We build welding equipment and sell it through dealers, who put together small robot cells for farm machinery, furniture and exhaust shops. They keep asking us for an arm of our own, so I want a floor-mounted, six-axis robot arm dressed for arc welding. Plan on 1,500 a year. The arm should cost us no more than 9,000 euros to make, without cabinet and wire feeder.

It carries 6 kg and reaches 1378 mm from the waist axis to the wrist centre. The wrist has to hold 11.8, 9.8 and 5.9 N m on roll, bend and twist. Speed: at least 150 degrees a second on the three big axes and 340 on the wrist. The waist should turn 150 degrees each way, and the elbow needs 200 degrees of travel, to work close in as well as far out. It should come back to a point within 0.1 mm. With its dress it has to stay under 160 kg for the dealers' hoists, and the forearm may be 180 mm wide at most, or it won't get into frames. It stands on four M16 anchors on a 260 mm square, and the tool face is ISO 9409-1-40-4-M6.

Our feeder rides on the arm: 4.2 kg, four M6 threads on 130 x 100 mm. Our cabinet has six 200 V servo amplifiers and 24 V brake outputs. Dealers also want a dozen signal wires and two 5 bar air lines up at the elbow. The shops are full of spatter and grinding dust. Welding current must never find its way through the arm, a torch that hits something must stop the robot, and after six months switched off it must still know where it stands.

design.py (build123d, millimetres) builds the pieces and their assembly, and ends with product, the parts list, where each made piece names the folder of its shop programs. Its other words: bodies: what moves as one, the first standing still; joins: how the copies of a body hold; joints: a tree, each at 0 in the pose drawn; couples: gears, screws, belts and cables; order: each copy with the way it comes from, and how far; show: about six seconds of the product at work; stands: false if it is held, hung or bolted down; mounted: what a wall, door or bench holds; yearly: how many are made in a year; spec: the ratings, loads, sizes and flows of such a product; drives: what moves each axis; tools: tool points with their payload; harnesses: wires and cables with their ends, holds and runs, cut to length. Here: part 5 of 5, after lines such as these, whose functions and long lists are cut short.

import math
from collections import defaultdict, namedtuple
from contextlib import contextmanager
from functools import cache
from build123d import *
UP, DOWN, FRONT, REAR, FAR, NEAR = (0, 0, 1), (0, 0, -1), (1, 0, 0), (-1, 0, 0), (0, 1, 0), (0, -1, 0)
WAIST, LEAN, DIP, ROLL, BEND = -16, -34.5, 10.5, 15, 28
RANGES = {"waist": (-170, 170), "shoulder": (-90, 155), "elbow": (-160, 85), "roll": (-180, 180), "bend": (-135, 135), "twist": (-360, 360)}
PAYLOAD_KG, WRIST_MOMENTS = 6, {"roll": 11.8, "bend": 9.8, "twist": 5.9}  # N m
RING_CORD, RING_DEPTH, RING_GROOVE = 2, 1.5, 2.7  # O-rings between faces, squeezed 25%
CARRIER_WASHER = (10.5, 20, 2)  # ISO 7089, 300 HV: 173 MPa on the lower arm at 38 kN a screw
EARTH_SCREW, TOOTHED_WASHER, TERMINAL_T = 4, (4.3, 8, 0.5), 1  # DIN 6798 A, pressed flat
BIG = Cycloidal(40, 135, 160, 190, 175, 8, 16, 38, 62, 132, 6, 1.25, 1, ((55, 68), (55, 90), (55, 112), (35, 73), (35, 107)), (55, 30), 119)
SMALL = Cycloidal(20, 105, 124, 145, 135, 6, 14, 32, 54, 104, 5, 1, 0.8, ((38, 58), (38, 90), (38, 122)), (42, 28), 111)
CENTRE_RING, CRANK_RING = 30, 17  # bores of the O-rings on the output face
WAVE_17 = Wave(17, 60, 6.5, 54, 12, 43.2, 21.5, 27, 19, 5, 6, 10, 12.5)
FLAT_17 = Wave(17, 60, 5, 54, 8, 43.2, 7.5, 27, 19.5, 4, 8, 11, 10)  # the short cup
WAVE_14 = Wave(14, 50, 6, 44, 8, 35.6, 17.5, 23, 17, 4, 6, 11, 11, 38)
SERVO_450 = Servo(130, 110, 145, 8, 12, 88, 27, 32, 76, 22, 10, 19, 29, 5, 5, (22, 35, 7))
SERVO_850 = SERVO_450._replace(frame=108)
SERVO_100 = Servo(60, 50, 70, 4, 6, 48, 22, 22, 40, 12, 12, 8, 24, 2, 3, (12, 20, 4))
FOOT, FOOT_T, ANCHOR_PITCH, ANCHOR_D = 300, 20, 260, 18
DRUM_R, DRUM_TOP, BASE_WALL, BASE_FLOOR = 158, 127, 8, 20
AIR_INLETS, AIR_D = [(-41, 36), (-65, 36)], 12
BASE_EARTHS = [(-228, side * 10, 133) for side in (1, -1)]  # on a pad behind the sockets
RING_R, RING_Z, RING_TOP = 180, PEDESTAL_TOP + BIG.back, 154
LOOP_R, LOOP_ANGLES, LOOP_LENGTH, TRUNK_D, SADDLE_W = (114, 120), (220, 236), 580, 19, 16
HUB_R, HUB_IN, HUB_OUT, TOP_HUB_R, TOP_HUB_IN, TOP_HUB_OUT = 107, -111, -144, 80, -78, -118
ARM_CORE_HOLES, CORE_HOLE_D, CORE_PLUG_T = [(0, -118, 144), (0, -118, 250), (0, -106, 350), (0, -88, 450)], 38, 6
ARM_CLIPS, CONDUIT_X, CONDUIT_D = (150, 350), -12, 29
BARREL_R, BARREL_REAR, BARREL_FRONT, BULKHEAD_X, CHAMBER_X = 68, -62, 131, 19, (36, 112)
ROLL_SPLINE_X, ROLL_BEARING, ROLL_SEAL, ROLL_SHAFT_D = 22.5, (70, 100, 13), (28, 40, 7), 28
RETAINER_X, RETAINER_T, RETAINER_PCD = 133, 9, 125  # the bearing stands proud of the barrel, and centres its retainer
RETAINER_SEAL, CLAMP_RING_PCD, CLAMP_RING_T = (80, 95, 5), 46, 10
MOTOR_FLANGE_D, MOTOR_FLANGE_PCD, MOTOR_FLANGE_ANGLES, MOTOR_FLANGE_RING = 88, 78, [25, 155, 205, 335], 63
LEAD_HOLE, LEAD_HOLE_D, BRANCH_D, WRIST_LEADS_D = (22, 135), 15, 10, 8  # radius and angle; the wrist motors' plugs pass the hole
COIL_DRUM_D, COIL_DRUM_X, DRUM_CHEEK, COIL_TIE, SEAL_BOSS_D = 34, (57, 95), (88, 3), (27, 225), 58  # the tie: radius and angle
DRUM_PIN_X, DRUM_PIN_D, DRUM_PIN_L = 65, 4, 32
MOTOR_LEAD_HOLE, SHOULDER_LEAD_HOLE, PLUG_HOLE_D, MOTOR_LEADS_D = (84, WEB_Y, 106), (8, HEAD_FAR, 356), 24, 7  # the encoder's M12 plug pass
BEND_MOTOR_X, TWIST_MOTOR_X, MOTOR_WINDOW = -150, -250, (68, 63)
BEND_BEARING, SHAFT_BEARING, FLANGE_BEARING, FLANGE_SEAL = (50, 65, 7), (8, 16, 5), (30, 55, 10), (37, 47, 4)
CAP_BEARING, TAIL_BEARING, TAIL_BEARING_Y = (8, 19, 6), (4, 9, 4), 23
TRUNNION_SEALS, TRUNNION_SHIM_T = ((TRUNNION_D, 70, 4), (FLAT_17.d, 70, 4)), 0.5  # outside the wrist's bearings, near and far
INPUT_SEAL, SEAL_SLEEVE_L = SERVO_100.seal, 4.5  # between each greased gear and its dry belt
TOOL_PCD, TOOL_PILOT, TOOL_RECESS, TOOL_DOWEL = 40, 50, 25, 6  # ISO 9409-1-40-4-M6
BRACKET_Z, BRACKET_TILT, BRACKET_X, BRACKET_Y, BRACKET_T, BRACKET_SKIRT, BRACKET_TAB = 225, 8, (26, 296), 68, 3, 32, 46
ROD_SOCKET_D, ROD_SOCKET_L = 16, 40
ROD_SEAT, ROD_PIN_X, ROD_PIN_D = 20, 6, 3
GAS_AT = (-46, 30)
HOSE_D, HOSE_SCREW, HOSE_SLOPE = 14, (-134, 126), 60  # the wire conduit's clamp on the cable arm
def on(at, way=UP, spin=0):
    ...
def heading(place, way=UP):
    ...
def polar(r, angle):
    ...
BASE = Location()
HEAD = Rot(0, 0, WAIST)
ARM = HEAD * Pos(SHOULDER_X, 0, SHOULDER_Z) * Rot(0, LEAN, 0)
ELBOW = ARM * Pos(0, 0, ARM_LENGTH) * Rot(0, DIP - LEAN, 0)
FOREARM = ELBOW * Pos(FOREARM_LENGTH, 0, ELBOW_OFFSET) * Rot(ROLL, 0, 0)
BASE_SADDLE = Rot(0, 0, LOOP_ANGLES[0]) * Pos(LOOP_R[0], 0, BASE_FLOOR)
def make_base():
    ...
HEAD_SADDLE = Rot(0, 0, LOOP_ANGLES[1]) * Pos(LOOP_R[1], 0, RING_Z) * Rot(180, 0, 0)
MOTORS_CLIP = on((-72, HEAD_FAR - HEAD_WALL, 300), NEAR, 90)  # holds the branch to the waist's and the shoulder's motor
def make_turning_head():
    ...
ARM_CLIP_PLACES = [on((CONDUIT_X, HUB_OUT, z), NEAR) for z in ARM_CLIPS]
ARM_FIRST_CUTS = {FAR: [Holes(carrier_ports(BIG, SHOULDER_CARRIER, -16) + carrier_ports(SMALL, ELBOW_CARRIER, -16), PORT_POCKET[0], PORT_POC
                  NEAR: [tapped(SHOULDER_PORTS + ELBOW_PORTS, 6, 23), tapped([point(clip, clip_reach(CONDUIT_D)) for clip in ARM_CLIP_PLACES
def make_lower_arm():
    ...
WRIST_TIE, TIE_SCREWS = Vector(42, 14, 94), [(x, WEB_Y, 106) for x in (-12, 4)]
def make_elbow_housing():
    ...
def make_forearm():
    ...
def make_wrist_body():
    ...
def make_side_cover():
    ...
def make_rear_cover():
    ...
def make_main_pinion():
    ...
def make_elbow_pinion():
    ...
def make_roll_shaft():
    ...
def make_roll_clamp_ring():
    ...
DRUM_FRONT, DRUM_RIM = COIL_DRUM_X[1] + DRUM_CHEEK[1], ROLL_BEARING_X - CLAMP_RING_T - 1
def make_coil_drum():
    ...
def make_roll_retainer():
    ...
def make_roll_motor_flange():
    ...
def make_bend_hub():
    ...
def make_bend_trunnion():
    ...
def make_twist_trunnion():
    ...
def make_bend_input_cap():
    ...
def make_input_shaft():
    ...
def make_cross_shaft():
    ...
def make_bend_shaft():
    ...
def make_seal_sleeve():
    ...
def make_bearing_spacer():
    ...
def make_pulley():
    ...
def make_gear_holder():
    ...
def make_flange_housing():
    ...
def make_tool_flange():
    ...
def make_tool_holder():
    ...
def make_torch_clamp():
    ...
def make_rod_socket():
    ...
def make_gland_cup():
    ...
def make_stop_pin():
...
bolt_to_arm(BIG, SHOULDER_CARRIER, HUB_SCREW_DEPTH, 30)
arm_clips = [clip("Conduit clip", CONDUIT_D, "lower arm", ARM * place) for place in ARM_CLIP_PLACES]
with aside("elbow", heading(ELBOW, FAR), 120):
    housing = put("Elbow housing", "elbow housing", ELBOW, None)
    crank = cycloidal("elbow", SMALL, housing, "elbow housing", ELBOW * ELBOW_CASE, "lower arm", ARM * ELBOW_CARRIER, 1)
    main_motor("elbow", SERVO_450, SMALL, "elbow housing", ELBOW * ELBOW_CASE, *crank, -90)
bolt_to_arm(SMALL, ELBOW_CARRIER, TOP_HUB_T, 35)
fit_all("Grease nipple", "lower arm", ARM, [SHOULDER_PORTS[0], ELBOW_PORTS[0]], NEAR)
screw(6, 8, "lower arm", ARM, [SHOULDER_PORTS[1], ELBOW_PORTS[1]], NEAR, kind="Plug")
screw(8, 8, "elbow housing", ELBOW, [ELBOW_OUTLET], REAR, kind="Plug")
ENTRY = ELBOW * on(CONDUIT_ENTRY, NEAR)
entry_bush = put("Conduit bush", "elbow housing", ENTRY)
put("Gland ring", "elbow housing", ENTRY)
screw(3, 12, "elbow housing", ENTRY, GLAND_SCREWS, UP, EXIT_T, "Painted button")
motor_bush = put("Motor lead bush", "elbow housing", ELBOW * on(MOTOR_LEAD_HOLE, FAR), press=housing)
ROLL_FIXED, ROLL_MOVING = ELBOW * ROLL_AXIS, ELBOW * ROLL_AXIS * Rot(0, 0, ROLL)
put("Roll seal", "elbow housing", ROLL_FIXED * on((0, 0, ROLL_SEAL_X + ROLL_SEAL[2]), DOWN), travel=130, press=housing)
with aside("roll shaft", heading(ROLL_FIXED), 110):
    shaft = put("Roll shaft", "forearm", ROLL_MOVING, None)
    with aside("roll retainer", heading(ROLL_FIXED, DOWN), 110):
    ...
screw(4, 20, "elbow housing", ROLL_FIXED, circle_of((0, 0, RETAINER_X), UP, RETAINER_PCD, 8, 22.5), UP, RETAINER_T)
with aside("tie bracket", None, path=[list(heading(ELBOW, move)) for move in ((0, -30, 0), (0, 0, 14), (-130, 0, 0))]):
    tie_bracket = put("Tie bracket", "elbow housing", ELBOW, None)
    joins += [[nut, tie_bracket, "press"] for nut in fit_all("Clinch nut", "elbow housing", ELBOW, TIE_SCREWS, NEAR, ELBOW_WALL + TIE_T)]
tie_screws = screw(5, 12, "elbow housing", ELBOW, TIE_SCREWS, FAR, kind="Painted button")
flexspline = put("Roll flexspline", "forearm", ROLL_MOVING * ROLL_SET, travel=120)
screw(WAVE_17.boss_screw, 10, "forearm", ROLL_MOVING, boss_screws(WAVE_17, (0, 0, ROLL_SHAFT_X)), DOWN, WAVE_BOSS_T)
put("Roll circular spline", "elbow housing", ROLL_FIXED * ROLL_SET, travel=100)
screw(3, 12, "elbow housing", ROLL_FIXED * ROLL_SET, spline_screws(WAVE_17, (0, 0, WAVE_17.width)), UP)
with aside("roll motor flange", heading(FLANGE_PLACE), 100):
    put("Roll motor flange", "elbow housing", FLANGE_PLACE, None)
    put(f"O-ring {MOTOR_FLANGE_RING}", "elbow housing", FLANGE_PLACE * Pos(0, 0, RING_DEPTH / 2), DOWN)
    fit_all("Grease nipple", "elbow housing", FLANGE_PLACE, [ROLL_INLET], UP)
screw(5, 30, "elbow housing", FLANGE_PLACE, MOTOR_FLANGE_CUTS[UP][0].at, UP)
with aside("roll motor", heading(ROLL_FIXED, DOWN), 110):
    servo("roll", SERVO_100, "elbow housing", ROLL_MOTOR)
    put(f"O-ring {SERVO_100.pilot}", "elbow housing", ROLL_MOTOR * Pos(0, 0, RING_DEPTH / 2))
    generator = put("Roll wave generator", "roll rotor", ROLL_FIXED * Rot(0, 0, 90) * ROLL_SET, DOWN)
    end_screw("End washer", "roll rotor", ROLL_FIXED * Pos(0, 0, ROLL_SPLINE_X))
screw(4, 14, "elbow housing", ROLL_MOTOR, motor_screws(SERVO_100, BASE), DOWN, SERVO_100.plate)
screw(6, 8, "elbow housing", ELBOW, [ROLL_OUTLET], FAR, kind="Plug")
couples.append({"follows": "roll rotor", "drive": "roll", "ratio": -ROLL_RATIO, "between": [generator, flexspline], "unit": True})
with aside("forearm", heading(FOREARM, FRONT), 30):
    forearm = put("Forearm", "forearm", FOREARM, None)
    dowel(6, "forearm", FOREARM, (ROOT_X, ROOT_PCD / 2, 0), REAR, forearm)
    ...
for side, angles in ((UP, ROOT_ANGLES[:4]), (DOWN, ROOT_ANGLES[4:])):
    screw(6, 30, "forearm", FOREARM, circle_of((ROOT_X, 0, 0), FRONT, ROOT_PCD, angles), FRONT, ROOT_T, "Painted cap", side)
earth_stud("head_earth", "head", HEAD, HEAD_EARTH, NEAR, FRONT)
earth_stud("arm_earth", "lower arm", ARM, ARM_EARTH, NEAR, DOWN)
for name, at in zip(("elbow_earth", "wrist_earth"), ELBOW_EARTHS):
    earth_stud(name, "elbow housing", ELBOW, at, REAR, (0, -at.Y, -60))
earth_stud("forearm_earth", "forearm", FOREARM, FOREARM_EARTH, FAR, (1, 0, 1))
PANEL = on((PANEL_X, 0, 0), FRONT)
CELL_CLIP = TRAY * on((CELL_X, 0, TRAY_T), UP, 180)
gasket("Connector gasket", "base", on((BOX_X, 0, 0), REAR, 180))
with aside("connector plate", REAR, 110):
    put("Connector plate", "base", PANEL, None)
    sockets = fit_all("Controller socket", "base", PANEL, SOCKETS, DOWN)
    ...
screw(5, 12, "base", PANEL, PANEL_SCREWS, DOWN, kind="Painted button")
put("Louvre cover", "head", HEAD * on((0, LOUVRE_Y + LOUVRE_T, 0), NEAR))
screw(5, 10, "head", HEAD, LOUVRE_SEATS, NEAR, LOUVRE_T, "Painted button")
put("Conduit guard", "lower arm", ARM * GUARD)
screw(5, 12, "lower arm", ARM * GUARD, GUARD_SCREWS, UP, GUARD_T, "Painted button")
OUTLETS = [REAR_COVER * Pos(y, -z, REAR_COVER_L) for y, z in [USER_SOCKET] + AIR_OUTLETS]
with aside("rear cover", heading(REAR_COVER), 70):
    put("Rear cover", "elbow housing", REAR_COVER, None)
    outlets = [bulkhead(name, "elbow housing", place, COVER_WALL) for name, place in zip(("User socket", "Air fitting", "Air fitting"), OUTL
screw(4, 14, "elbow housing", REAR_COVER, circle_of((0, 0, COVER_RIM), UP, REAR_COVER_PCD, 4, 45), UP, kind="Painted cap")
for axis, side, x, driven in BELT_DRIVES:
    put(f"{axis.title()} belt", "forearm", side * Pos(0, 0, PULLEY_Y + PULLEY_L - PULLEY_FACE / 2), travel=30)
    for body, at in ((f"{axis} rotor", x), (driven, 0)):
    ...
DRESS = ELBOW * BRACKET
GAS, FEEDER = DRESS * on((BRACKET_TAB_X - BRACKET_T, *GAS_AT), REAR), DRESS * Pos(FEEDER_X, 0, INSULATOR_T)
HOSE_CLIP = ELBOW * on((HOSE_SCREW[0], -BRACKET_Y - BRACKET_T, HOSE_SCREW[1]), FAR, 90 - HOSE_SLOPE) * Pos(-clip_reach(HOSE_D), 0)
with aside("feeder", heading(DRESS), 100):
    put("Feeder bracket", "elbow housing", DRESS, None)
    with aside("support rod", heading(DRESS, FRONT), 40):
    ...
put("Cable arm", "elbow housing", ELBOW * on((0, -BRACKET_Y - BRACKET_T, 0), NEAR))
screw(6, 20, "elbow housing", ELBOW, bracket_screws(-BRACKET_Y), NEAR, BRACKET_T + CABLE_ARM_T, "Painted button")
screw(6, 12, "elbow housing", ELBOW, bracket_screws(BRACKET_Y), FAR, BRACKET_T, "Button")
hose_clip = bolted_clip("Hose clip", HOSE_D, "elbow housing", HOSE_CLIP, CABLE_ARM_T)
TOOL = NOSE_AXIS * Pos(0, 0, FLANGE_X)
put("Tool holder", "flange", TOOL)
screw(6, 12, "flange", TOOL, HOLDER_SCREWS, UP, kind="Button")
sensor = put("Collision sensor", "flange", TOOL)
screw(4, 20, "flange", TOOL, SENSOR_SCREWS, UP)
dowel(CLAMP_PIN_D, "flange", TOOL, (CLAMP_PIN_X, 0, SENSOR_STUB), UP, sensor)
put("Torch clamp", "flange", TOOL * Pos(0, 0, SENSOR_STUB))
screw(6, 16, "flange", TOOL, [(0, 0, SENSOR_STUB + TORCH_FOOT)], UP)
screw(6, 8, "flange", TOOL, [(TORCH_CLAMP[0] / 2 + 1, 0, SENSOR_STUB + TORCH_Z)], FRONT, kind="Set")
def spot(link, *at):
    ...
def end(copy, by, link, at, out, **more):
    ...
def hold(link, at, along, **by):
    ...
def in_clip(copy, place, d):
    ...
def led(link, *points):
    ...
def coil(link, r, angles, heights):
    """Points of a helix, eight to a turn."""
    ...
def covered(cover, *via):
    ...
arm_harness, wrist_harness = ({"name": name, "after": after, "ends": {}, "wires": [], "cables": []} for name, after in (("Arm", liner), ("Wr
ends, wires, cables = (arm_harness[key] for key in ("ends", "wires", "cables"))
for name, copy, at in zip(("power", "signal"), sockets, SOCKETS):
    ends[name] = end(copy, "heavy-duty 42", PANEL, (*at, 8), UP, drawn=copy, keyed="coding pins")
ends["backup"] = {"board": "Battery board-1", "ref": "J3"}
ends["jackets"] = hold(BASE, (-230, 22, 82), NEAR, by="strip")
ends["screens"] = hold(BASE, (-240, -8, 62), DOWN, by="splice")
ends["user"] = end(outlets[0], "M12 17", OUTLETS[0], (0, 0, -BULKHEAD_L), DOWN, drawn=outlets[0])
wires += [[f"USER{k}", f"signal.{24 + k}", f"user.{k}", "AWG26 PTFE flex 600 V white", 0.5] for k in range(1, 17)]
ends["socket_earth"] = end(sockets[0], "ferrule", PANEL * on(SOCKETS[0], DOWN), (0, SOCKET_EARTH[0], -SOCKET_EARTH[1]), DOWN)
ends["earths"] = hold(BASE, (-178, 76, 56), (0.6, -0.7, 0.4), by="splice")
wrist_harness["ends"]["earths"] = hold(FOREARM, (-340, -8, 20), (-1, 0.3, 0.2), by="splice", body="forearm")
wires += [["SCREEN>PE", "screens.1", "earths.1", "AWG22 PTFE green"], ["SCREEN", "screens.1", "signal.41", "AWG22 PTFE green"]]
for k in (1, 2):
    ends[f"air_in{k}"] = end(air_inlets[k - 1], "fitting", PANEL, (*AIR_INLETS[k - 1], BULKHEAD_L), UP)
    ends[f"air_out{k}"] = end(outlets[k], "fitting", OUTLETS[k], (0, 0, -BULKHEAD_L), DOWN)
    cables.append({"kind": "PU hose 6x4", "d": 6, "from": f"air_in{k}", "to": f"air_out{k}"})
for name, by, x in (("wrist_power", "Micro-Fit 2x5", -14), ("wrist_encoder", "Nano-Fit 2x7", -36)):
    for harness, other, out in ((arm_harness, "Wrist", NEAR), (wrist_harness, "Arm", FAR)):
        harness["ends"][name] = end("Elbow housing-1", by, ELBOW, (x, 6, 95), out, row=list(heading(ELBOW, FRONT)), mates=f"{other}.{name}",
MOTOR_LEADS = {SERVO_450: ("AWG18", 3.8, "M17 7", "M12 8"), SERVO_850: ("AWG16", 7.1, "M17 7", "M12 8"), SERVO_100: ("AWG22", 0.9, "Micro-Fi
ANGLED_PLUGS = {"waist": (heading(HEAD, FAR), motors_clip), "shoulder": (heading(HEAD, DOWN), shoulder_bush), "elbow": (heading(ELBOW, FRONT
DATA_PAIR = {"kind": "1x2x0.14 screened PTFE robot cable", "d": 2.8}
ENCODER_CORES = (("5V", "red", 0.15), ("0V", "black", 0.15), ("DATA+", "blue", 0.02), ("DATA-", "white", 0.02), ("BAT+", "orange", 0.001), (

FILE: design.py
for k, axis in enumerate(RANGES):
    motor, in_forearm = motors[axis], axis in ("bend", "twist")
    gauge, amps, *plugs = MOTOR_LEADS[motor.kind]
    how = {"exit": list(ANGLED_PLUGS[axis][0]), "after": ANGLED_PLUGS[axis][1]} if axis in ANGLED_PLUGS else {"row": list(heading(motor.place, FAR))}
    for name, copy, by, mouth in zip(("power", "encoder"), (motor.power, motor.encoder), plugs, motor_sockets(motor.kind)):
        (wrist_harness if in_forearm else arm_harness)["ends"][f"{axis}_{name}"] = end(copy, by, motor.place, mouth, REAR, keyed="axis letter, and the branch's length", **how)
    if axis in ("shoulder", "elbow"):  # the crimped contacts are threaded through the wall, and then clipped into the plug
        ends[f"{axis}_power"]["fitted_in_place"] = True
    plug, slot = ("wrist", k - 4) if in_forearm else (axis, 0)
    earth = f"{'AWG18' if axis == 'roll' else gauge} PTFE flex 600 V green-yellow"
    (wrist_harness if in_forearm else arm_harness)["wires"].append(["PE", "earths.1", f"{axis}_power.6", earth])
    leads = [("U", gauge, "red", amps), ("V", gauge, "white", amps), ("W", gauge, "blue", amps), ("BRAKE+", "AWG24", "yellow", 0.4), ("BRAKE-", "AWG24", "black", 0.4)]
    for pin, (net, size, colour, load) in enumerate(leads, 1):
        wire, contact = f"{size} PTFE flex 600 V {colour}", f"{plug}_power.{5 * slot + pin}"
        wires.append([f"{axis} {net}", f"power.{6 * k + pin}", contact, wire, load])
        if in_forearm:
            wrist_harness["wires"].append([f"{axis} {net}", contact, f"{axis}_power.{pin}", wire, load])
    sources, pair = [f"signal.{4 * k + pin}" for pin in (1, 2, 3, 4)] + [f"backup.{k + 1}", f"backup.{k + 7}", "screens.1"], []
    for pin, ((net, colour, load), source) in enumerate(zip(ENCODER_CORES, sources), 1):
        name, wire, contact = f"{axis} {net}" if pin < 5 else net, f"AWG26 PTFE flex 600 V {colour}", f"{plug}_encoder.{7 * slot + pin}"
        if net in ("DATA+", "DATA-", "SCREEN"):
            pair.append((pin, name, colour, load))
            contact = f"jackets.{3 * k + len(pair)}"
        elif in_forearm:
            wrist_harness["wires"].append([name, contact, f"{axis}_encoder.{pin}", wire, load])
        wires.append([name, source, contact, wire, load])
    cables.append({**DATA_PAIR, "from": "jackets", "to": f"{plug}_encoder", "cores": [[net, str(3 * k + n), str(7 * slot + pin), *core] for n, (pin, net, *core) in enumerate(pair, 1)]})
    if in_forearm:
        wrist_harness["cables"].append({**DATA_PAIR, "from": "wrist_encoder", "to": f"{axis}_encoder", "cores": [[net, str(7 * slot + pin), str(pin), *core] for pin, net, *core in pair]})

arm_harness["holds"] = {
    "box": hold(BASE, (-164, 40, 74), (-0.1, 1, 0.2)),
    "base_clip": in_clip(base_clip, BASE_SADDLE, TRUNK_D),
    "head_clip": in_clip(head_clip, HEAD * HEAD_SADDLE, TRUNK_D),
    "head": hold(HEAD, (-108, -54, 184), (0.2, 0, 1)),
    "motors": in_clip(motors_clip, HEAD * MOTORS_CLIP, BRANCH_D),
    "shoulder_bush": hold(HEAD * on(SHOULDER_LEAD_HOLE, FAR), (0, 0, -4), UP, by=shoulder_bush),
    "exit": hold(EXIT, (0, 0, -2), UP, by=exit_bush),
    "arm1": in_clip(arm_clips[0], ARM * ARM_CLIP_PLACES[0], CONDUIT_D),
    "arm": hold(ARM, (CONDUIT_X, HUB_OUT - CONDUIT_D / 2 - 2, 220), UP),
    "arm2": in_clip(arm_clips[1], ARM * ARM_CLIP_PLACES[1], CONDUIT_D),
    "entry": hold(ENTRY, (0, 0, -5), UP, by=entry_bush),
    "rear": hold(ELBOW, (12, -34, 99), REAR),
    "motor_bush": hold(ELBOW * on(MOTOR_LEAD_HOLE, FAR), (0, 0, -4), UP, by=motor_bush)}
LOOP_BEND = (RING_Z - BASE_FLOOR - TRUNK_D) / 2 - 2
LOOP_TIP = (sum(LOOP_ANGLES) + WAIST + math.degrees((LOOP_LENGTH - (math.pi - 2) * LOOP_BEND) / LOOP_R[1])) / 2
WAIST_LOOP = spot(BASE, *polar(LOOP_R[1], LOOP_TIP), (BASE_FLOOR + RING_Z) / 2)
ROLL_TIE_X = COIL_DRUM_X[1] - WRIST_LEADS_D / 2
ROLL_LOOP = coil(ROLL_FIXED, 36, (-150, COIL_TIE[1] + ROLL + 45 - 3 * 360), (CHAMBER_X[0] + 8, ROLL_TIE_X - 4))
arm_harness["runs"] = [  # the loop in the base's box lets the connector plate come 110 out, and the cell with it
    ["power", 155, *led(BASE, (-232, 34, 100), (-212, 42, 98), (-216, 72, 94), (-192, 84, 88), (-168, 68, 80)), "box"],
    ["socket_earth", 165, *led(BASE, (-232, 44, 118), (-228, 56, 100), (-216, 80, 101), (-190, 86, 76)), "box"], ["earths", 46, "box"],
    *[[name, 124, *led(BASE, (-226, y, 106), (-200, y - 4, 94), (-174, 8, 80)), "box"] for name, (_, y, _) in zip(("main_earth", "base_earth"), BASE_EARTHS)],
    ["head", 105, *led(HEAD, (-102, -62, 214), (-92, -84, 232), (-92, -106, 228)), "head_earth"], ["arm", 88, "arm_earth"],
    ["rear", 105, *led(ELBOW, (-36, -38, 112), (-58, -38, 130)), "elbow_earth"],
    ["plate_earth", 195, *led(BASE, (-244, -8, 70), (-234, 40, 66), (-198, 70, 68)), "box"],
    covered("twisted", "signal", 80, "jackets"), ["backup", 85, *led(BASE, (-200, 20, 66), (-218, 4, 74)), "jackets"],
    ["screens", 44, "jackets"], ["jackets", 124, *led(BASE, (-224, 56, 81), (-196, 72, 79)), "box"],
    ["air_in1", 200, *led(BASE, (-224, -30, 40), (-220, 4, 58), (-220, 46, 64), (-194, 68, 68)), "box"],
    ["air_in2", 225, *led(BASE, (-222, -54, 38), (-216, -6, 54), (-220, 46, 64), (-194, 68, 68)), "box"],
    covered("sleeve", "box", 150, "base_clip", LOOP_LENGTH, WAIST_LOOP, "head_clip", 106, "head"),
    covered("sleeve", "head", 225, *led(HEAD, (-102, -44, 224), (-104, 0, 262), (-102, 52, 290)), "motors", 130, *led(HEAD, (-42, 70, 318), (-22, 56, 346)), "shoulder_bush"),
    covered("sleeve", "motors", 220, *led(HEAD, (10, 78, 308), (80, 62, 312)), "waist_power"), ["motors", 200, *led(HEAD, (0, 74, 320), (56, 56, 340)), "waist_encoder"],
    covered("sleeve", "shoulder_bush", 120, "shoulder_power"), ["shoulder_bush", 155, "shoulder_encoder"],
    covered("spiral", "head", 215, *led(HEAD, (-88, -72, 218), (-44, -84, 216), (0, -88, 202)), "exit"),
    covered(f"sleeve {CONDUIT_D - 1}", "exit", 450, *led(HEAD, (50, -196, 266), (106, -216, 310), (134, -204, 366), (136, -182, 424), (114, -166, 480)), "arm1", 70, "arm", 130, "arm2",
            430, *led(ARM, (-18, -164, 425), (-42, -172, 495), (-24, -178, 556), (32, -176, 594), (104, -146, 596)), "entry"),
    covered("ties", "entry", 100, *led(ELBOW, (76, -38, 104), (48, -34, 99)), "rear"),
    covered("sleeve", "entry", 130, *led(ELBOW, (93, -22, 97), (94, 18, 95)), "motor_bush"),
    covered("sleeve", "motor_bush", 115, "elbow_power"), ["motor_bush", 150, "elbow_encoder"],
    ["rear", 43, "wrist_power"], ["rear", 68, "wrist_encoder"], ["rear", 130, "roll_power"], ["rear", 145, *led(ELBOW, (-50, -34, 118), (-80, -24, 106)), "roll_encoder"],
    ["rear", 125, "air_out1"], ["rear", 165, *led(ELBOW, (-24, -8, 110), (-44, 30, 120)), "air_out2"], ["rear", 190, *led(ELBOW, (-26, -42, 130), (-44, -36, 184)), "user"]]
wrist_harness["holds"] = {
    "tail": hold(ELBOW, (4, 41, 102), REAR),
    "bracket": hold(ELBOW, WRIST_TIE + Vector(0, 0, TIE_T + WRIST_LEADS_D / 2), NEAR, tie=tie_bracket, after=tie_bracket),
    "drum": hold(ROLL_MOVING, (*polar(*COIL_TIE), ROLL_TIE_X), (*polar(1, COIL_TIE[1] - 90), 0.06), tie=drum),
    "shaft_bush": hold(ROLL_MOVING, (*polar(*LEAD_HOLE), RETAINER_X - 4), UP, by=shaft_bush),
    **{f"rail{k}": hold(FOREARM, (x, y, RAIL_Z - TIE_T - (3 if k > 1 else WRIST_LEADS_D / 2)), (*polar(1, a), 0), tie=rail) for k, (x, y, a) in enumerate(RAIL_TIES, 1)}}
wrist_harness["runs"] = [
    ["wrist_power", 36, "tail"], ["wrist_encoder", 56, "tail"], ["wrist_earth", 95, *led(ELBOW, (-58, 38, 130), (-36, 42, 112)), "tail"],
    covered("braid", "tail", 54, "bracket", 495, *ROLL_LOOP, "drum", 66, *led(ROLL_MOVING, (*polar(29, COIL_TIE[1] - 50), DRUM_FRONT - 1)), "shaft_bush", 145, "rail1"),
    ["rail1", 112, "twist_power"], ["rail1", 116, "twist_encoder"], ["rail1", 44, "earths"],
    ["rail2", 62, *led(FOREARM, (-270, 42, 22)), "forearm_earth"],
    covered("braid", "rail1", 93, "rail2", 66, "rail3", 38, "rail4"),
    ["rail4", 65, "bend_power"], ["rail4", 53, "bend_encoder"]]
CELL = CELL_CLIP * Pos(0, 0, CELL_D / 2 + 2)


def to_source(at, out):
    return {"by": "open", "body": "elbow housing", "at": spot(ELBOW, *at), "out": list(heading(ELBOW, out))}


def on_feeder(by, at, out):
    return end("Wire feeder-1", by, FEEDER, at, out)


harnesses = [
    arm_harness, wrist_harness,
    {"name": "Cell", "after": "Battery board-1", "ends": {"cell": end("Battery-1", "lead", CELL, (0, CELL_L / 2, 0), FAR), "board": {"board": "Battery board-1", "ref": "J1"}},
     "runs": [["cell", 45, "board"]], "wires": [["CELL1", "cell.1", "board.1", "AWG26 red", 0.001], ["BAT-", "cell.2", "board.2", "AWG26 black", 0.001]]},
    {"name": "Welding leads",
     "ends": {"current": on_feeder("mould", (82, -14, 78), FRONT), "control": on_feeder("mould", (66, -40, 92), UP),
              "source": to_source((-230, -56, -42), (0.78, 0, 0.62)), "controller": to_source((-250, -40, -30), (0.8, -0.1, 0.58)),
              "gas": end(gas_fitting, "fitting", GAS, GAS_INLET, REAR), "bottle": to_source((-240, -66, -28), (0.78, 0, 0.62))},
     "holds": {"tie": hold(ELBOW, (8, -84, 182), (0.82, -0.08, 0.56), tie="Cable arm-1")},
     "runs": [["current", 484, *led(ELBOW, (308, -34, 350), (288, -80, 357), (248, -98, 328), (180, -98, 284)), "tie"],
              ["control", 424, *led(ELBOW, (250, -72, 378), (216, -92, 330), (155, -92, 282)), "tie"],
              ["tie", 330, *led(ELBOW, (-56, -70, 126), (-130, -62, 50)), "source"], ["tie", 338, *led(ELBOW, (-62, -69, 128), (-150, -54, 50)), "controller"],
              ["gas", 325, *led(ELBOW, (262, -88, 288), (200, -92, 268), (120, -92, 244)), "tie"], ["tie", 340, *led(ELBOW, (-60, -72, 130), (-142, -68, 54)), "bottle"]],
     "cables": [{"kind": "welding cable 50 mm2, black rubber flex", "d": 13.5, "from": "current", "to": "source"},
                {"kind": "feeder control cable, black flex", "d": 10, "from": "control", "to": "controller"},
                {"kind": "PU hose 6x4, black", "d": 6, "from": "gas", "to": "bottle"}]},
    {"name": "Wire conduit", "ends": {"feeder": on_feeder("fitting", (-82, -30, 26), REAR), "drum": to_source((-196, -60, 78), (0.68, 0, 0.73))},
     "holds": {"clip": in_clip(hose_clip, HOSE_CLIP, HOSE_D)},
     "runs": [["feeder", 326, *led(ELBOW, (27, -38, 249), (-39, -50, 233), (-92, -59, 207), (-124, -62, 172)), "clip", 75, "drum"]],
     "cables": [{"kind": "PU hose 14x8, black", "d": 14, "from": "feeder", "to": "drum"}]},
    {"name": "Sensor lead", "ends": {"sensor": end(sensor, "lead", TOOL, SENSOR_GLAND, DOWN),
                                     "torch": {"by": "open", "body": "flange", "at": spot(TOOL, 4, -46, -8), "out": list(heading(TOOL, (-0.3, 0.8, 0.5)))}},
     "runs": [["sensor", 41, "torch"]],
     "cables": [{"kind": "2x0.14 grey robot cable", "from": "sensor", "to": "torch", "cores": [["STOP+", "1", "1", "brown", 0.02], ["STOP-", "2", "2", "white", 0.02]]}]},
    {"name": "Gas", "ends": {"tab": end(gas_fitting, "fitting", DRESS, (BRACKET_TAB_X - BRACKET_T + BULKHEAD_L, *GAS_AT), FRONT), "feeder": on_feeder("fitting", (82, -46, 60), FRONT)},
     "runs": [["tab", 220, *led(DRESS, (365, -46, 28), (388, -46, 55), (362, -46, 80)), "feeder"]], "cables": [{"kind": "PU hose 6x4, black", "d": 6, "from": "tab", "to": "feeder"}]}]


if __name__ == "__main__":
    assembly = Compound(children=[
        *[place * make_base() for place in places["Base"]],  # Base
        *[place * make_turning_head() for place in places["Turning head"]],  # Turning head
        *[place * make_lower_arm() for place in places["Lower arm"]],  # Lower arm
        *[place * make_elbow_housing() for place in places["Elbow housing"]],  # Elbow housing
        *[place * make_forearm() for place in places["Forearm"]],  # Forearm
        *[place * make_wrist_body() for place in places["Wrist body"]],  # Wrist body
        *[place * make_side_cover() for place in places["Side cover"]],  # Side cover
        *[place * make_rear_cover() for place in places["Rear cover"]],  # Rear cover
        *[place * make_main_pinion() for place in places["Main pinion"]],  # Main pinion
        *[place * make_elbow_pinion() for place in places["Elbow pinion"]],  # Elbow pinion
        *[place * make_roll_shaft() for place in places["Roll shaft"]],  # Roll shaft
        *[place * make_rod_socket() for place in places["Rod socket"]],  # Rod socket
        *[place * make_roll_clamp_ring() for place in places["Roll clamp ring"]],  # Roll clamp ring
        *[place * make_bend_trunnion() for place in places["Bend trunnion"]],  # Bend trunnion
        *[place * make_twist_trunnion() for place in places["Twist trunnion"]],  # Twist trunnion
        *[place * make_bend_hub() for place in places["Bend hub"]],  # Bend hub
        *[place * make_input_shaft() for place in places["Input shaft"]],  # Input shaft
        *[place * make_cross_shaft() for place in places["Cross shaft"]],  # Cross shaft
        *[place * make_bend_shaft() for place in places["Bend shaft"]],  # Bend shaft
        *[place * make_bearing_spacer() for place in places["Bearing spacer"]],  # Bearing spacer
        *[place * make_seal_sleeve() for place in places["Seal sleeve"]],  # Seal sleeve
        *[place * make_tool_flange() for place in places["Tool flange"]],  # Tool flange
        *[place * make_roll_retainer() for place in places["Roll retainer"]],  # Roll retainer
        *[place * make_gear_holder() for place in places["Gear holder"]],  # Gear holder
        *[place * make_flange_housing() for place in places["Flange housing"]],  # Flange housing
        *[place * make_roll_motor_flange() for place in places["Roll motor flange"]],  # Roll motor flange
        *[place * make_bend_input_cap() for place in places["Bend input cap"]],  # Bend input cap
        *[place * make_pulley() for place in places["Pulley"]],  # Pulley
        *[place * make_tool_holder() for place in places["Tool holder"]],  # Tool holder
        *[place * make_torch_clamp() for place in places["Torch clamp"]],  # Torch clamp
        *[place * make_coil_drum() for place in places["Coil drum"]],  # Coil drum
        *[place * make_coil_liner() for place in places["Coil liner"]],  # Coil liner
        *[place * make_wall_liner() for place in places["Wall liner"]],  # Wall liner
        *[place * make_louvre_cover() for place in places["Louvre cover"]],  # Louvre cover
        *[place * make_conduit_guard() for place in places["Conduit guard"]],  # Conduit guard
        *[place * make_battery_tray() for place in places["Battery tray"]],  # Battery tray
        *[place * make_tie_bracket() for place in places["Tie bracket"]],  # Tie bracket
        *[place * make_lead_rail() for place in places["Lead rail"]],  # Lead rail
        *[place * make_duct_cover() for place in places["Duct cover"]],  # Duct cover
        *[place * make_conduit_plate() for place in places["Conduit plate"]],  # Conduit plate
        *[place * make_gland_cup() for place in places["Gland cup"]],  # Gland cup
        *[place * make_gland_ring() for place in places["Gland ring"]],  # Gland ring
        *[place * make_pulley_flange() for place in places["Pulley flange"]],  # Pulley flange
        *[place * make_end_washer() for place in places["End washer"]],  # End washer
        *[place * make_bearing_keeper() for place in places["Bearing keeper"]],  # Bearing keeper
        *[place * make_trunnion_shim() for place in places["Trunnion shim"]],  # Trunnion shim
        *[place * make_flange_shim() for place in places["Flange shim"]],  # Flange shim
        *[place * make_connector_plate() for place in places["Connector plate"]],  # Connector plate
        *[place * make_feeder_bracket() for place in places["Feeder bracket"]],  # Feeder bracket
        *[place * make_motor_plate() for place in places["Motor plate"]],  # Motor plate
        *[place * make_cable_arm() for place in places["Cable arm"]],  # Cable arm
        *[place * make_bearing_clamp_disc() for place in places["Bearing clamp disc"]],  # Bearing clamp disc
        *[place * make_stop_pin() for place in places["Stop pin"]],  # Stop pin
        *[place * make_support_rod() for place in places["Support rod"]],  # Support rod
        *[place * make_connector_gasket() for place in places["Connector gasket"]],  # Connector gasket
        *[place * make_side_gasket() for place in places["Side gasket"]],  # Side gasket
        *[place * make_stop_buffer() for place in places["Stop buffer"]],  # Stop buffer
        *[place * make_stop_sleeve() for place in places["Stop sleeve"]],  # Stop sleeve
        *[place * make_battery_board() for place in places["Battery board"]],  # Battery board
        *[place * make_reducer_case(BIG) for place in places["Reducer 40 case"]],  # Reducer 40 case
        *[place * make_reducer_carrier(BIG) for place in places["Reducer 40 carrier"]],  # Reducer 40 carrier
        *[place * make_reducer_crank(BIG) for place in places["Reducer 40 crank"]],  # Reducer 40 crank
        *[place * make_cycloid_disc(BIG) for place in places["Reducer 40 disc A"]],  # Reducer 40 disc A
        *[place * make_cycloid_disc(BIG) for place in places["Reducer 40 disc B"]],  # Reducer 40 disc B
        *[place * make_reducer_case(SMALL) for place in places["Reducer 20 case"]],  # Reducer 20 case
        *[place * make_reducer_carrier(SMALL) for place in places["Reducer 20 carrier"]],  # Reducer 20 carrier
        *[place * make_reducer_crank(SMALL) for place in places["Reducer 20 crank"]],  # Reducer 20 crank
        *[place * make_cycloid_disc(SMALL) for place in places["Reducer 20 disc A"]],  # Reducer 20 disc A
        *[place * make_cycloid_disc(SMALL) for place in places["Reducer 20 disc B"]],  # Reducer 20 disc B
        *[place * make_motor_frame(SERVO_450) for place in places["Motor 450 W frame"]],  # Motor 450 W frame
        *[place * make_motor_stator(SERVO_450) for place in places["Motor 450 W stator"]],  # Motor 450 W stator
        *[place * make_motor_rotor(SERVO_450) for place in places["Motor 450 W rotor"]],  # Motor 450 W rotor
        *[place * make_motor_brake(SERVO_450) for place in places["Motor 450 W brake"]],  # Motor 450 W brake
        *[place * make_motor_encoder(SERVO_450) for place in places["Motor 450 W encoder"]],  # Motor 450 W encoder
        *[place * make_motor_frame(SERVO_850) for place in places["Motor 850 W frame"]],  # Motor 850 W frame
        *[place * make_motor_stator(SERVO_850) for place in places["Motor 850 W stator"]],  # Motor 850 W stator
        *[place * make_motor_rotor(SERVO_850) for place in places["Motor 850 W rotor"]],  # Motor 850 W rotor
        *[place * make_motor_brake(SERVO_850) for place in places["Motor 850 W brake"]],  # Motor 850 W brake
        *[place * make_motor_encoder(SERVO_850) for place in places["Motor 850 W encoder"]],  # Motor 850 W encoder
        *[place * make_motor_frame(SERVO_100) for place in places["Motor 100 W frame"]],  # Motor 100 W frame
        *[place * make_motor_stator(SERVO_100) for place in places["Motor 100 W stator"]],  # Motor 100 W stator
        *[place * make_motor_rotor(SERVO_100) for place in places["Motor 100 W rotor"]],  # Motor 100 W rotor
        *[place * make_motor_brake(SERVO_100) for place in places["Motor 100 W brake"]],  # Motor 100 W brake
        *[place * make_motor_encoder(SERVO_100) for place in places["Motor 100 W encoder"]],  # Motor 100 W encoder
        *[place * make_circular_spline(WAVE_17) for place in places["Roll circular spline"]],  # Roll circular spline
        *[place * make_flexspline(WAVE_17) for place in places["Roll flexspline"]],  # Roll flexspline
        *[place * make_wave_plug(WAVE_17) for place in places["Roll wave generator"]],  # Roll wave generator
        *[place * make_circular_spline(FLAT_17) for place in places["Bend circular spline"]],  # Bend circular spline
        *[place * make_flexspline(FLAT_17) for place in places["Bend flexspline"]],  # Bend flexspline
        *[place * make_wave_plug(FLAT_17) for place in places["Bend wave generator"]],  # Bend wave generator
        *[place * make_circular_spline(WAVE_14) for place in places["Twist circular spline"]],  # Twist circular spline
        *[place * make_flexspline(WAVE_14) for place in places["Twist flexspline"]],  # Twist flexspline
        *[place * make_wave_plug(WAVE_14) for place in places["Twist wave generator"]],  # Twist wave generator
        *[place * make_bearing_ring(ROLL_BEARING, False) for place in places["Roll bearing inner ring"]],  # Roll bearing inner ring
        *[place * make_bearing_ring(SHAFT_BEARING, False) for place in places["Shaft bearing inner ring"]],  # Shaft bearing inner ring
        *[place * make_bearing_ring(ROLL_BEARING, True) for place in places["Roll bearing outer ring"]],  # Roll bearing outer ring
        *[place * make_bearing_ring(SHAFT_BEARING, True) for place in places["Shaft bearing outer ring"]],  # Shaft bearing outer ring
        *[place * make_bearing_ring(CAP_BEARING, False) for place in places["Cap bearing inner ring"]],  # Cap bearing inner ring
        *[place * make_bearing_ring(CAP_BEARING, True) for place in places["Cap bearing outer ring"]],  # Cap bearing outer ring
        *[place * make_bearing_ring(TAIL_BEARING, False) for place in places["Tail bearing inner ring"]],  # Tail bearing inner ring
        *[place * make_bearing_ring(TAIL_BEARING, True) for place in places["Tail bearing outer ring"]],  # Tail bearing outer ring
        *[place * make_bearing_ring(FLANGE_BEARING, False) for place in places["Flange bearing inner ring"]],  # Flange bearing inner ring
        *[place * make_bearing_ring(FLANGE_BEARING, True) for place in places["Flange bearing outer ring"]],  # Flange bearing outer ring
        *[place * make_bearing_ring(BEND_BEARING, False) for place in places["Bend bearing inner ring"]],  # Bend bearing inner ring
        *[place * make_bearing_ring(BEND_BEARING, True) for place in places["Bend bearing outer ring"]],  # Bend bearing outer ring
        *[place * make_lip_seal(*SERVO_450.seal) for place in places["Motor seal"]],  # Motor seal
        *[place * make_lip_seal(*INPUT_SEAL) for place in places["Input seal"]],  # Input seal
        *[place * make_lip_seal(*ROLL_SEAL) for place in places["Roll seal"]],  # Roll seal
        *[place * make_lip_seal(*RETAINER_SEAL) for place in places["Retainer seal"]],  # Retainer seal
        *[place * make_lip_seal(*FLANGE_SEAL) for place in places["Flange seal"]],  # Flange seal
        *[place * make_lip_seal(*TRUNNION_SEALS[0]) for place in places["Near wrist seal"]],  # Near wrist seal
        *[place * make_lip_seal(*TRUNNION_SEALS[1]) for place in places["Far wrist seal"]],  # Far wrist seal
        *[place * make_belt(-BEND_MOTOR_X) for place in places["Bend belt"]],  # Bend belt
        *[place * make_belt(-TWIST_MOTOR_X) for place in places["Twist belt"]],  # Twist belt
        *[place * make_saddle() for place in places["Harness clip"]],  # Harness clip
        *[place * make_band_clip(CONDUIT_D) for place in places["Conduit clip"]],  # Conduit clip
        *[place * make_band_clip(CELL_D) for place in places["Battery clip"]],  # Battery clip
        *[place * make_band_clip(HOSE_D) for place in places["Hose clip"]],  # Hose clip
        *[place * make_band_clip(BRANCH_D) for place in places["Branch clip"]],  # Branch clip
        *[place * make_gland_insert() for place in places["Conduit bush"]],  # Conduit bush
        *[place * make_cable_bush(WRIST_LEADS_D, LEAD_HOLE_D, 12) for place in places["Lead bush"]],  # Lead bush
        *[place * make_cable_bush(MOTOR_LEADS_D, PLUG_HOLE_D, 7) for place in places["Motor lead bush"]],  # Motor lead bush
        *[place * make_sleeve(0, CORE_HOLE_D, CORE_PLUG_T) for place in places["Core plug"]],  # Core plug
        *[place * make_bulkhead_fitting(6) for place in places["Air fitting"]],  # Air fitting
        *[place * make_gas_elbow() for place in places["Gas elbow"]],  # Gas elbow
        *[place * make_bulkhead_fitting(8) for place in places["User socket"]],  # User socket
        *[place * make_nut(12, 18, 6) for place in places["Panel nut"]],  # Panel nut

        *[place * make_nut(5, 8, 4.7) for place in places["Nut M5"]],  # Nut M5
        *[place * make_clinch_nut() for place in places["Clinch nut"]],  # Clinch nut
        *[place * make_dowel(6) for place in places["Dowel"]],  # Dowel
        *[place * make_dowel(4) for place in places["Clamp pin"]],  # Clamp pin
        *[place * make_diamond_pin(6) for place in places["Case dowel"]],  # Case dowel
        *[place * make_diamond_pin(8) for place in places["Carrier dowel"]],  # Carrier dowel
        *[place * make_sleeve(0.6 * ROD_PIN_D, ROD_PIN_D, ROD_SOCKET_D) for place in places["Rod pin"]],  # Rod pin
        *[place * make_sleeve(0.6 * DRUM_PIN_D, DRUM_PIN_D, DRUM_PIN_L) for place in places["Drum pin"]],  # Drum pin
        *[place * make_sleeve(*CARRIER_WASHER) for place in places["Carrier washer"]],  # Carrier washer
        *[place * make_sleeve(6.4, 12, 1.6) for place in places["Earth washer"]],  # Earth washer
        *[place * make_sleeve(*TOOTHED_WASHER) for place in places["Toothed washer"]],  # Toothed washer
        *[place * make_sleeve(3, STANDOFF_D, STANDOFF_L) for place in places["Standoff"]],  # Standoff
        *[place * make_o_ring(BIG.pilot - 4, 2) for place in places["Reducer 40 seal ring"]],  # Reducer 40 seal ring
        *[place * make_o_ring(SMALL.pilot - 4, 2) for place in places["Reducer 20 seal ring"]],  # Reducer 20 seal ring
        *[place * make_o_ring(CENTRE_RING, RING_CORD) for place in places["O-ring 30"]],  # O-ring 30
        *[place * make_o_ring(CRANK_RING, RING_CORD) for place in places["O-ring 17"]],  # O-ring 17
        *[place * make_o_ring(SERVO_450.pilot, RING_CORD) for place in places["O-ring 110"]],  # O-ring 110
        *[place * make_o_ring(SERVO_100.pilot, RING_CORD) for place in places["O-ring 50"]],  # O-ring 50
        *[place * make_o_ring(MOTOR_FLANGE_RING, RING_CORD) for place in places["O-ring 63"]],  # O-ring 63
        *[place * make_key(5, 15) for place in places["Key 5"]],  # Key 5
        *[place * make_key(2, 6) for place in places["Key 2"]],  # Key 2
        *[place * make_grease_fitting() for place in places["Grease nipple"]],  # Grease nipple
        *[place * make_mitre_gear() for place in places["Mitre gear"]],  # Mitre gear
        *[place * make_heavy_duty_socket() for place in places["Controller socket"]],  # Controller socket
        *[place * make_sleeve(0, CELL_D, CELL_L) for place in places["Battery"]],  # Battery
        *[place * make_wire_feeder() for place in places["Wire feeder"]],  # Wire feeder
        *[place * make_insulating_bush() for place in places["Insulating bush"]],  # Insulating bush
        *[place * make_collision_sensor() for place in places["Collision sensor"]],  # Collision sensor
        *[place * make_button_screw(3, 6) for place in places["Button screw M3x6"]],  # Button screw M3x6
        *[place * make_button_screw(3, 8) for place in places["Button screw M3x8"]],  # Button screw M3x8
        *[place * make_button_screw(3, 12) for place in places["Button screw M3x12"]],  # Button screw M3x12
        *[place * make_button_screw(6, 12) for place in places["Button screw M6x12"]],  # Button screw M6x12
        *[place * make_button_screw(6, 16) for place in places["Button screw M6x16"]],  # Button screw M6x16
        *[place * make_cap_screw(3, 12) for place in places["Cap screw M3x12"]],  # Cap screw M3x12
        *[place * make_cap_screw(3, 14) for place in places["Cap screw M3x14"]],  # Cap screw M3x14
        *[place * make_cap_screw(3, 20) for place in places["Cap screw M3x20"]],  # Cap screw M3x20
        *[place * make_cap_screw(4, 6) for place in places["Cap screw M4x6"]],  # Cap screw M4x6
        *[place * make_cap_screw(4, 8) for place in places["Cap screw M4x8"]],  # Cap screw M4x8
        *[place * make_cap_screw(4, 10) for place in places["Cap screw M4x10"]],  # Cap screw M4x10
        *[place * make_cap_screw(4, 12) for place in places["Cap screw M4x12"]],  # Cap screw M4x12
        *[place * make_cap_screw(4, 14) for place in places["Cap screw M4x14"]],  # Cap screw M4x14
        *[place * make_cap_screw(4, 16) for place in places["Cap screw M4x16"]],  # Cap screw M4x16
        *[place * make_cap_screw(4, 20) for place in places["Cap screw M4x20"]],  # Cap screw M4x20
        *[place * make_cap_screw(4, 25) for place in places["Cap screw M4x25"]],  # Cap screw M4x25
        *[place * make_cap_screw(5, 8) for place in places["Cap screw M5x8"]],  # Cap screw M5x8
        *[place * make_cap_screw(5, 10) for place in places["Cap screw M5x10"]],  # Cap screw M5x10
        *[place * make_cap_screw(5, 12) for place in places["Cap screw M5x12"]],  # Cap screw M5x12
        *[place * make_cap_screw(5, 16) for place in places["Cap screw M5x16"]],  # Cap screw M5x16
        *[place * make_cap_screw(5, 25) for place in places["Cap screw M5x25"]],  # Cap screw M5x25
        *[place * make_cap_screw(5, 30) for place in places["Cap screw M5x30"]],  # Cap screw M5x30
        *[place * make_cap_screw(5, 40) for place in places["Cap screw M5x40"]],  # Cap screw M5x40
        *[place * make_cap_screw(6, 8) for place in places["Cap screw M6x8"]],  # Cap screw M6x8
        *[place * make_cap_screw(6, 16) for place in places["Cap screw M6x16"]],  # Cap screw M6x16
        *[place * make_cap_screw(6, 30) for place in places["Cap screw M6x30"]],  # Cap screw M6x30
        *[place * make_cap_screw(8, 12) for place in places["Cap screw M8x12"]],  # Cap screw M8x12
        *[place * make_cap_screw(8, 25) for place in places["Cap screw M8x25"]],  # Cap screw M8x25
        *[place * make_cap_screw(8, 35) for place in places["Cap screw M8x35"]],  # Cap screw M8x35
        *[place * make_cap_screw(10, 35) for place in places["Cap screw M10x35"]],  # Cap screw M10x35
        *[place * make_button_screw(3, 12) for place in places["Painted button screw M3x12"]],  # Painted button screw M3x12
        *[place * make_button_screw(5, 10) for place in places["Painted button screw M5x10"]],  # Painted button screw M5x10
        *[place * make_button_screw(5, 12) for place in places["Painted button screw M5x12"]],  # Painted button screw M5x12
        *[place * make_button_screw(5, 16) for place in places["Painted button screw M5x16"]],  # Painted button screw M5x16
        *[place * make_button_screw(5, 20) for place in places["Painted button screw M5x20"]],  # Painted button screw M5x20
        *[place * make_button_screw(6, 16) for place in places["Painted button screw M6x16"]],  # Painted button screw M6x16
        *[place * make_button_screw(6, 20) for place in places["Painted button screw M6x20"]],  # Painted button screw M6x20
        *[place * make_cap_screw(4, 14) for place in places["Painted cap screw M4x14"]],  # Painted cap screw M4x14
        *[place * make_cap_screw(6, 30) for place in places["Painted cap screw M6x30"]],  # Painted cap screw M6x30
        *[place * make_cap_screw(10, 30) for place in places["Painted cap screw M10x30"]],  # Painted cap screw M10x30
        *[place * make_cap_screw(10, 35) for place in places["Painted cap screw M10x35"]],  # Painted cap screw M10x35
        *[place * make_cap_screw(12, 20) for place in places["Painted cap screw M12x20"]],  # Painted cap screw M12x20
        *[place * make_set_screw(6, 8) for place in places["Plug screw M6x8"]],  # Plug screw M6x8
        *[place * make_set_screw(6, 10) for place in places["Plug screw M6x10"]],  # Plug screw M6x10
        *[place * make_set_screw(8, 8) for place in places["Plug screw M8x8"]],  # Plug screw M8x8
        *[place * make_set_screw(12, 12) for place in places["Plug screw M12x12"]],  # Plug screw M12x12
        *[place * make_set_screw(6, 8) for place in places["Set screw M6x8"]],  # Set screw M6x8
    ])

# At the joint: rated and peak N m (motor x ratio x efficiency, or the reducer's limit), degrees a second
RATINGS = {"waist": (275, 700, 150), "shoulder": (412, 1000, 160), "elbow": (167, 400, 170), "roll": (19, 43, 340), "bend": (16, 37, 340), "twist": (7, 23, 520)}

product = {
    "name": "Six-axis industrial robot arm, 6 kg, 1378 mm reach, dressed for arc welding",
    "yearly": 1500,
    "pieces": pieces,
    "bodies": bodies,
    "joins": joins,
    "joints": joints,
    "couples": couples,
    "drives": [{"joint": axis, "by": [motors[axis].frame, motors[axis].rotor], "rated": rated, "peak": peak, "speed": speed, "brake": True, **({"with": "bend"} if axis == "twist" else {})}
               for axis, (rated, peak, speed) in RATINGS.items()],
    "tools": [{"on": "Tool flange-1", "at": list(TOOL.position), "payload_kg": PAYLOAD_KG}],
    "harnesses": harnesses,
    "order": benches[0],
    "show": [{"move": {"waist": 70, "shoulder": 65, "elbow": -45, "bend": 30}, "seconds": 1.5},
             {"move": {"waist": 20, "shoulder": 55, "elbow": -30, "roll": -45, "bend": 20, "twist": 90}, "seconds": 1.5, "steady": True},
             {"move": {"waist": -105, "shoulder": 40, "elbow": -75, "roll": 140, "bend": -90, "twist": -270}, "seconds": 1.8},
             {"move": {axis: 0 for axis in RANGES}, "seconds": 1.5}],
    "stands": False,  # four M16 anchors
    "mounted": ["Base-1"],
    "spec": {"grams": 137000,  # the arm's 130 kg, and an estimated 7 kg of welding dress
             "volts": 200, "mates": [["Tool flange-1", f"PCD {TOOL_PCD}"], ["Base-1", f"holes {ANCHOR_PITCH}"]],
             "flows": [{"of": "air", "bar": 5, "in": spot(PANEL, *at, -12), "out": spot(outlet, 0, 0, 12), "bore": 4} for at, outlet in zip(AIR_INLETS, OUTLETS[1:])]
             + [{"of": "argon", "bar": 3, "in": spot(GAS, GAS_INLET[0] + 1, *GAS_INLET[1:]), "out": spot(GAS, 0, 0, 1 - BULKHEAD_L), "bore": 4}],
             "loads": [{"joint": axis, "newton_metres": moment} for axis, moment in WRIST_MOMENTS.items()]},
}
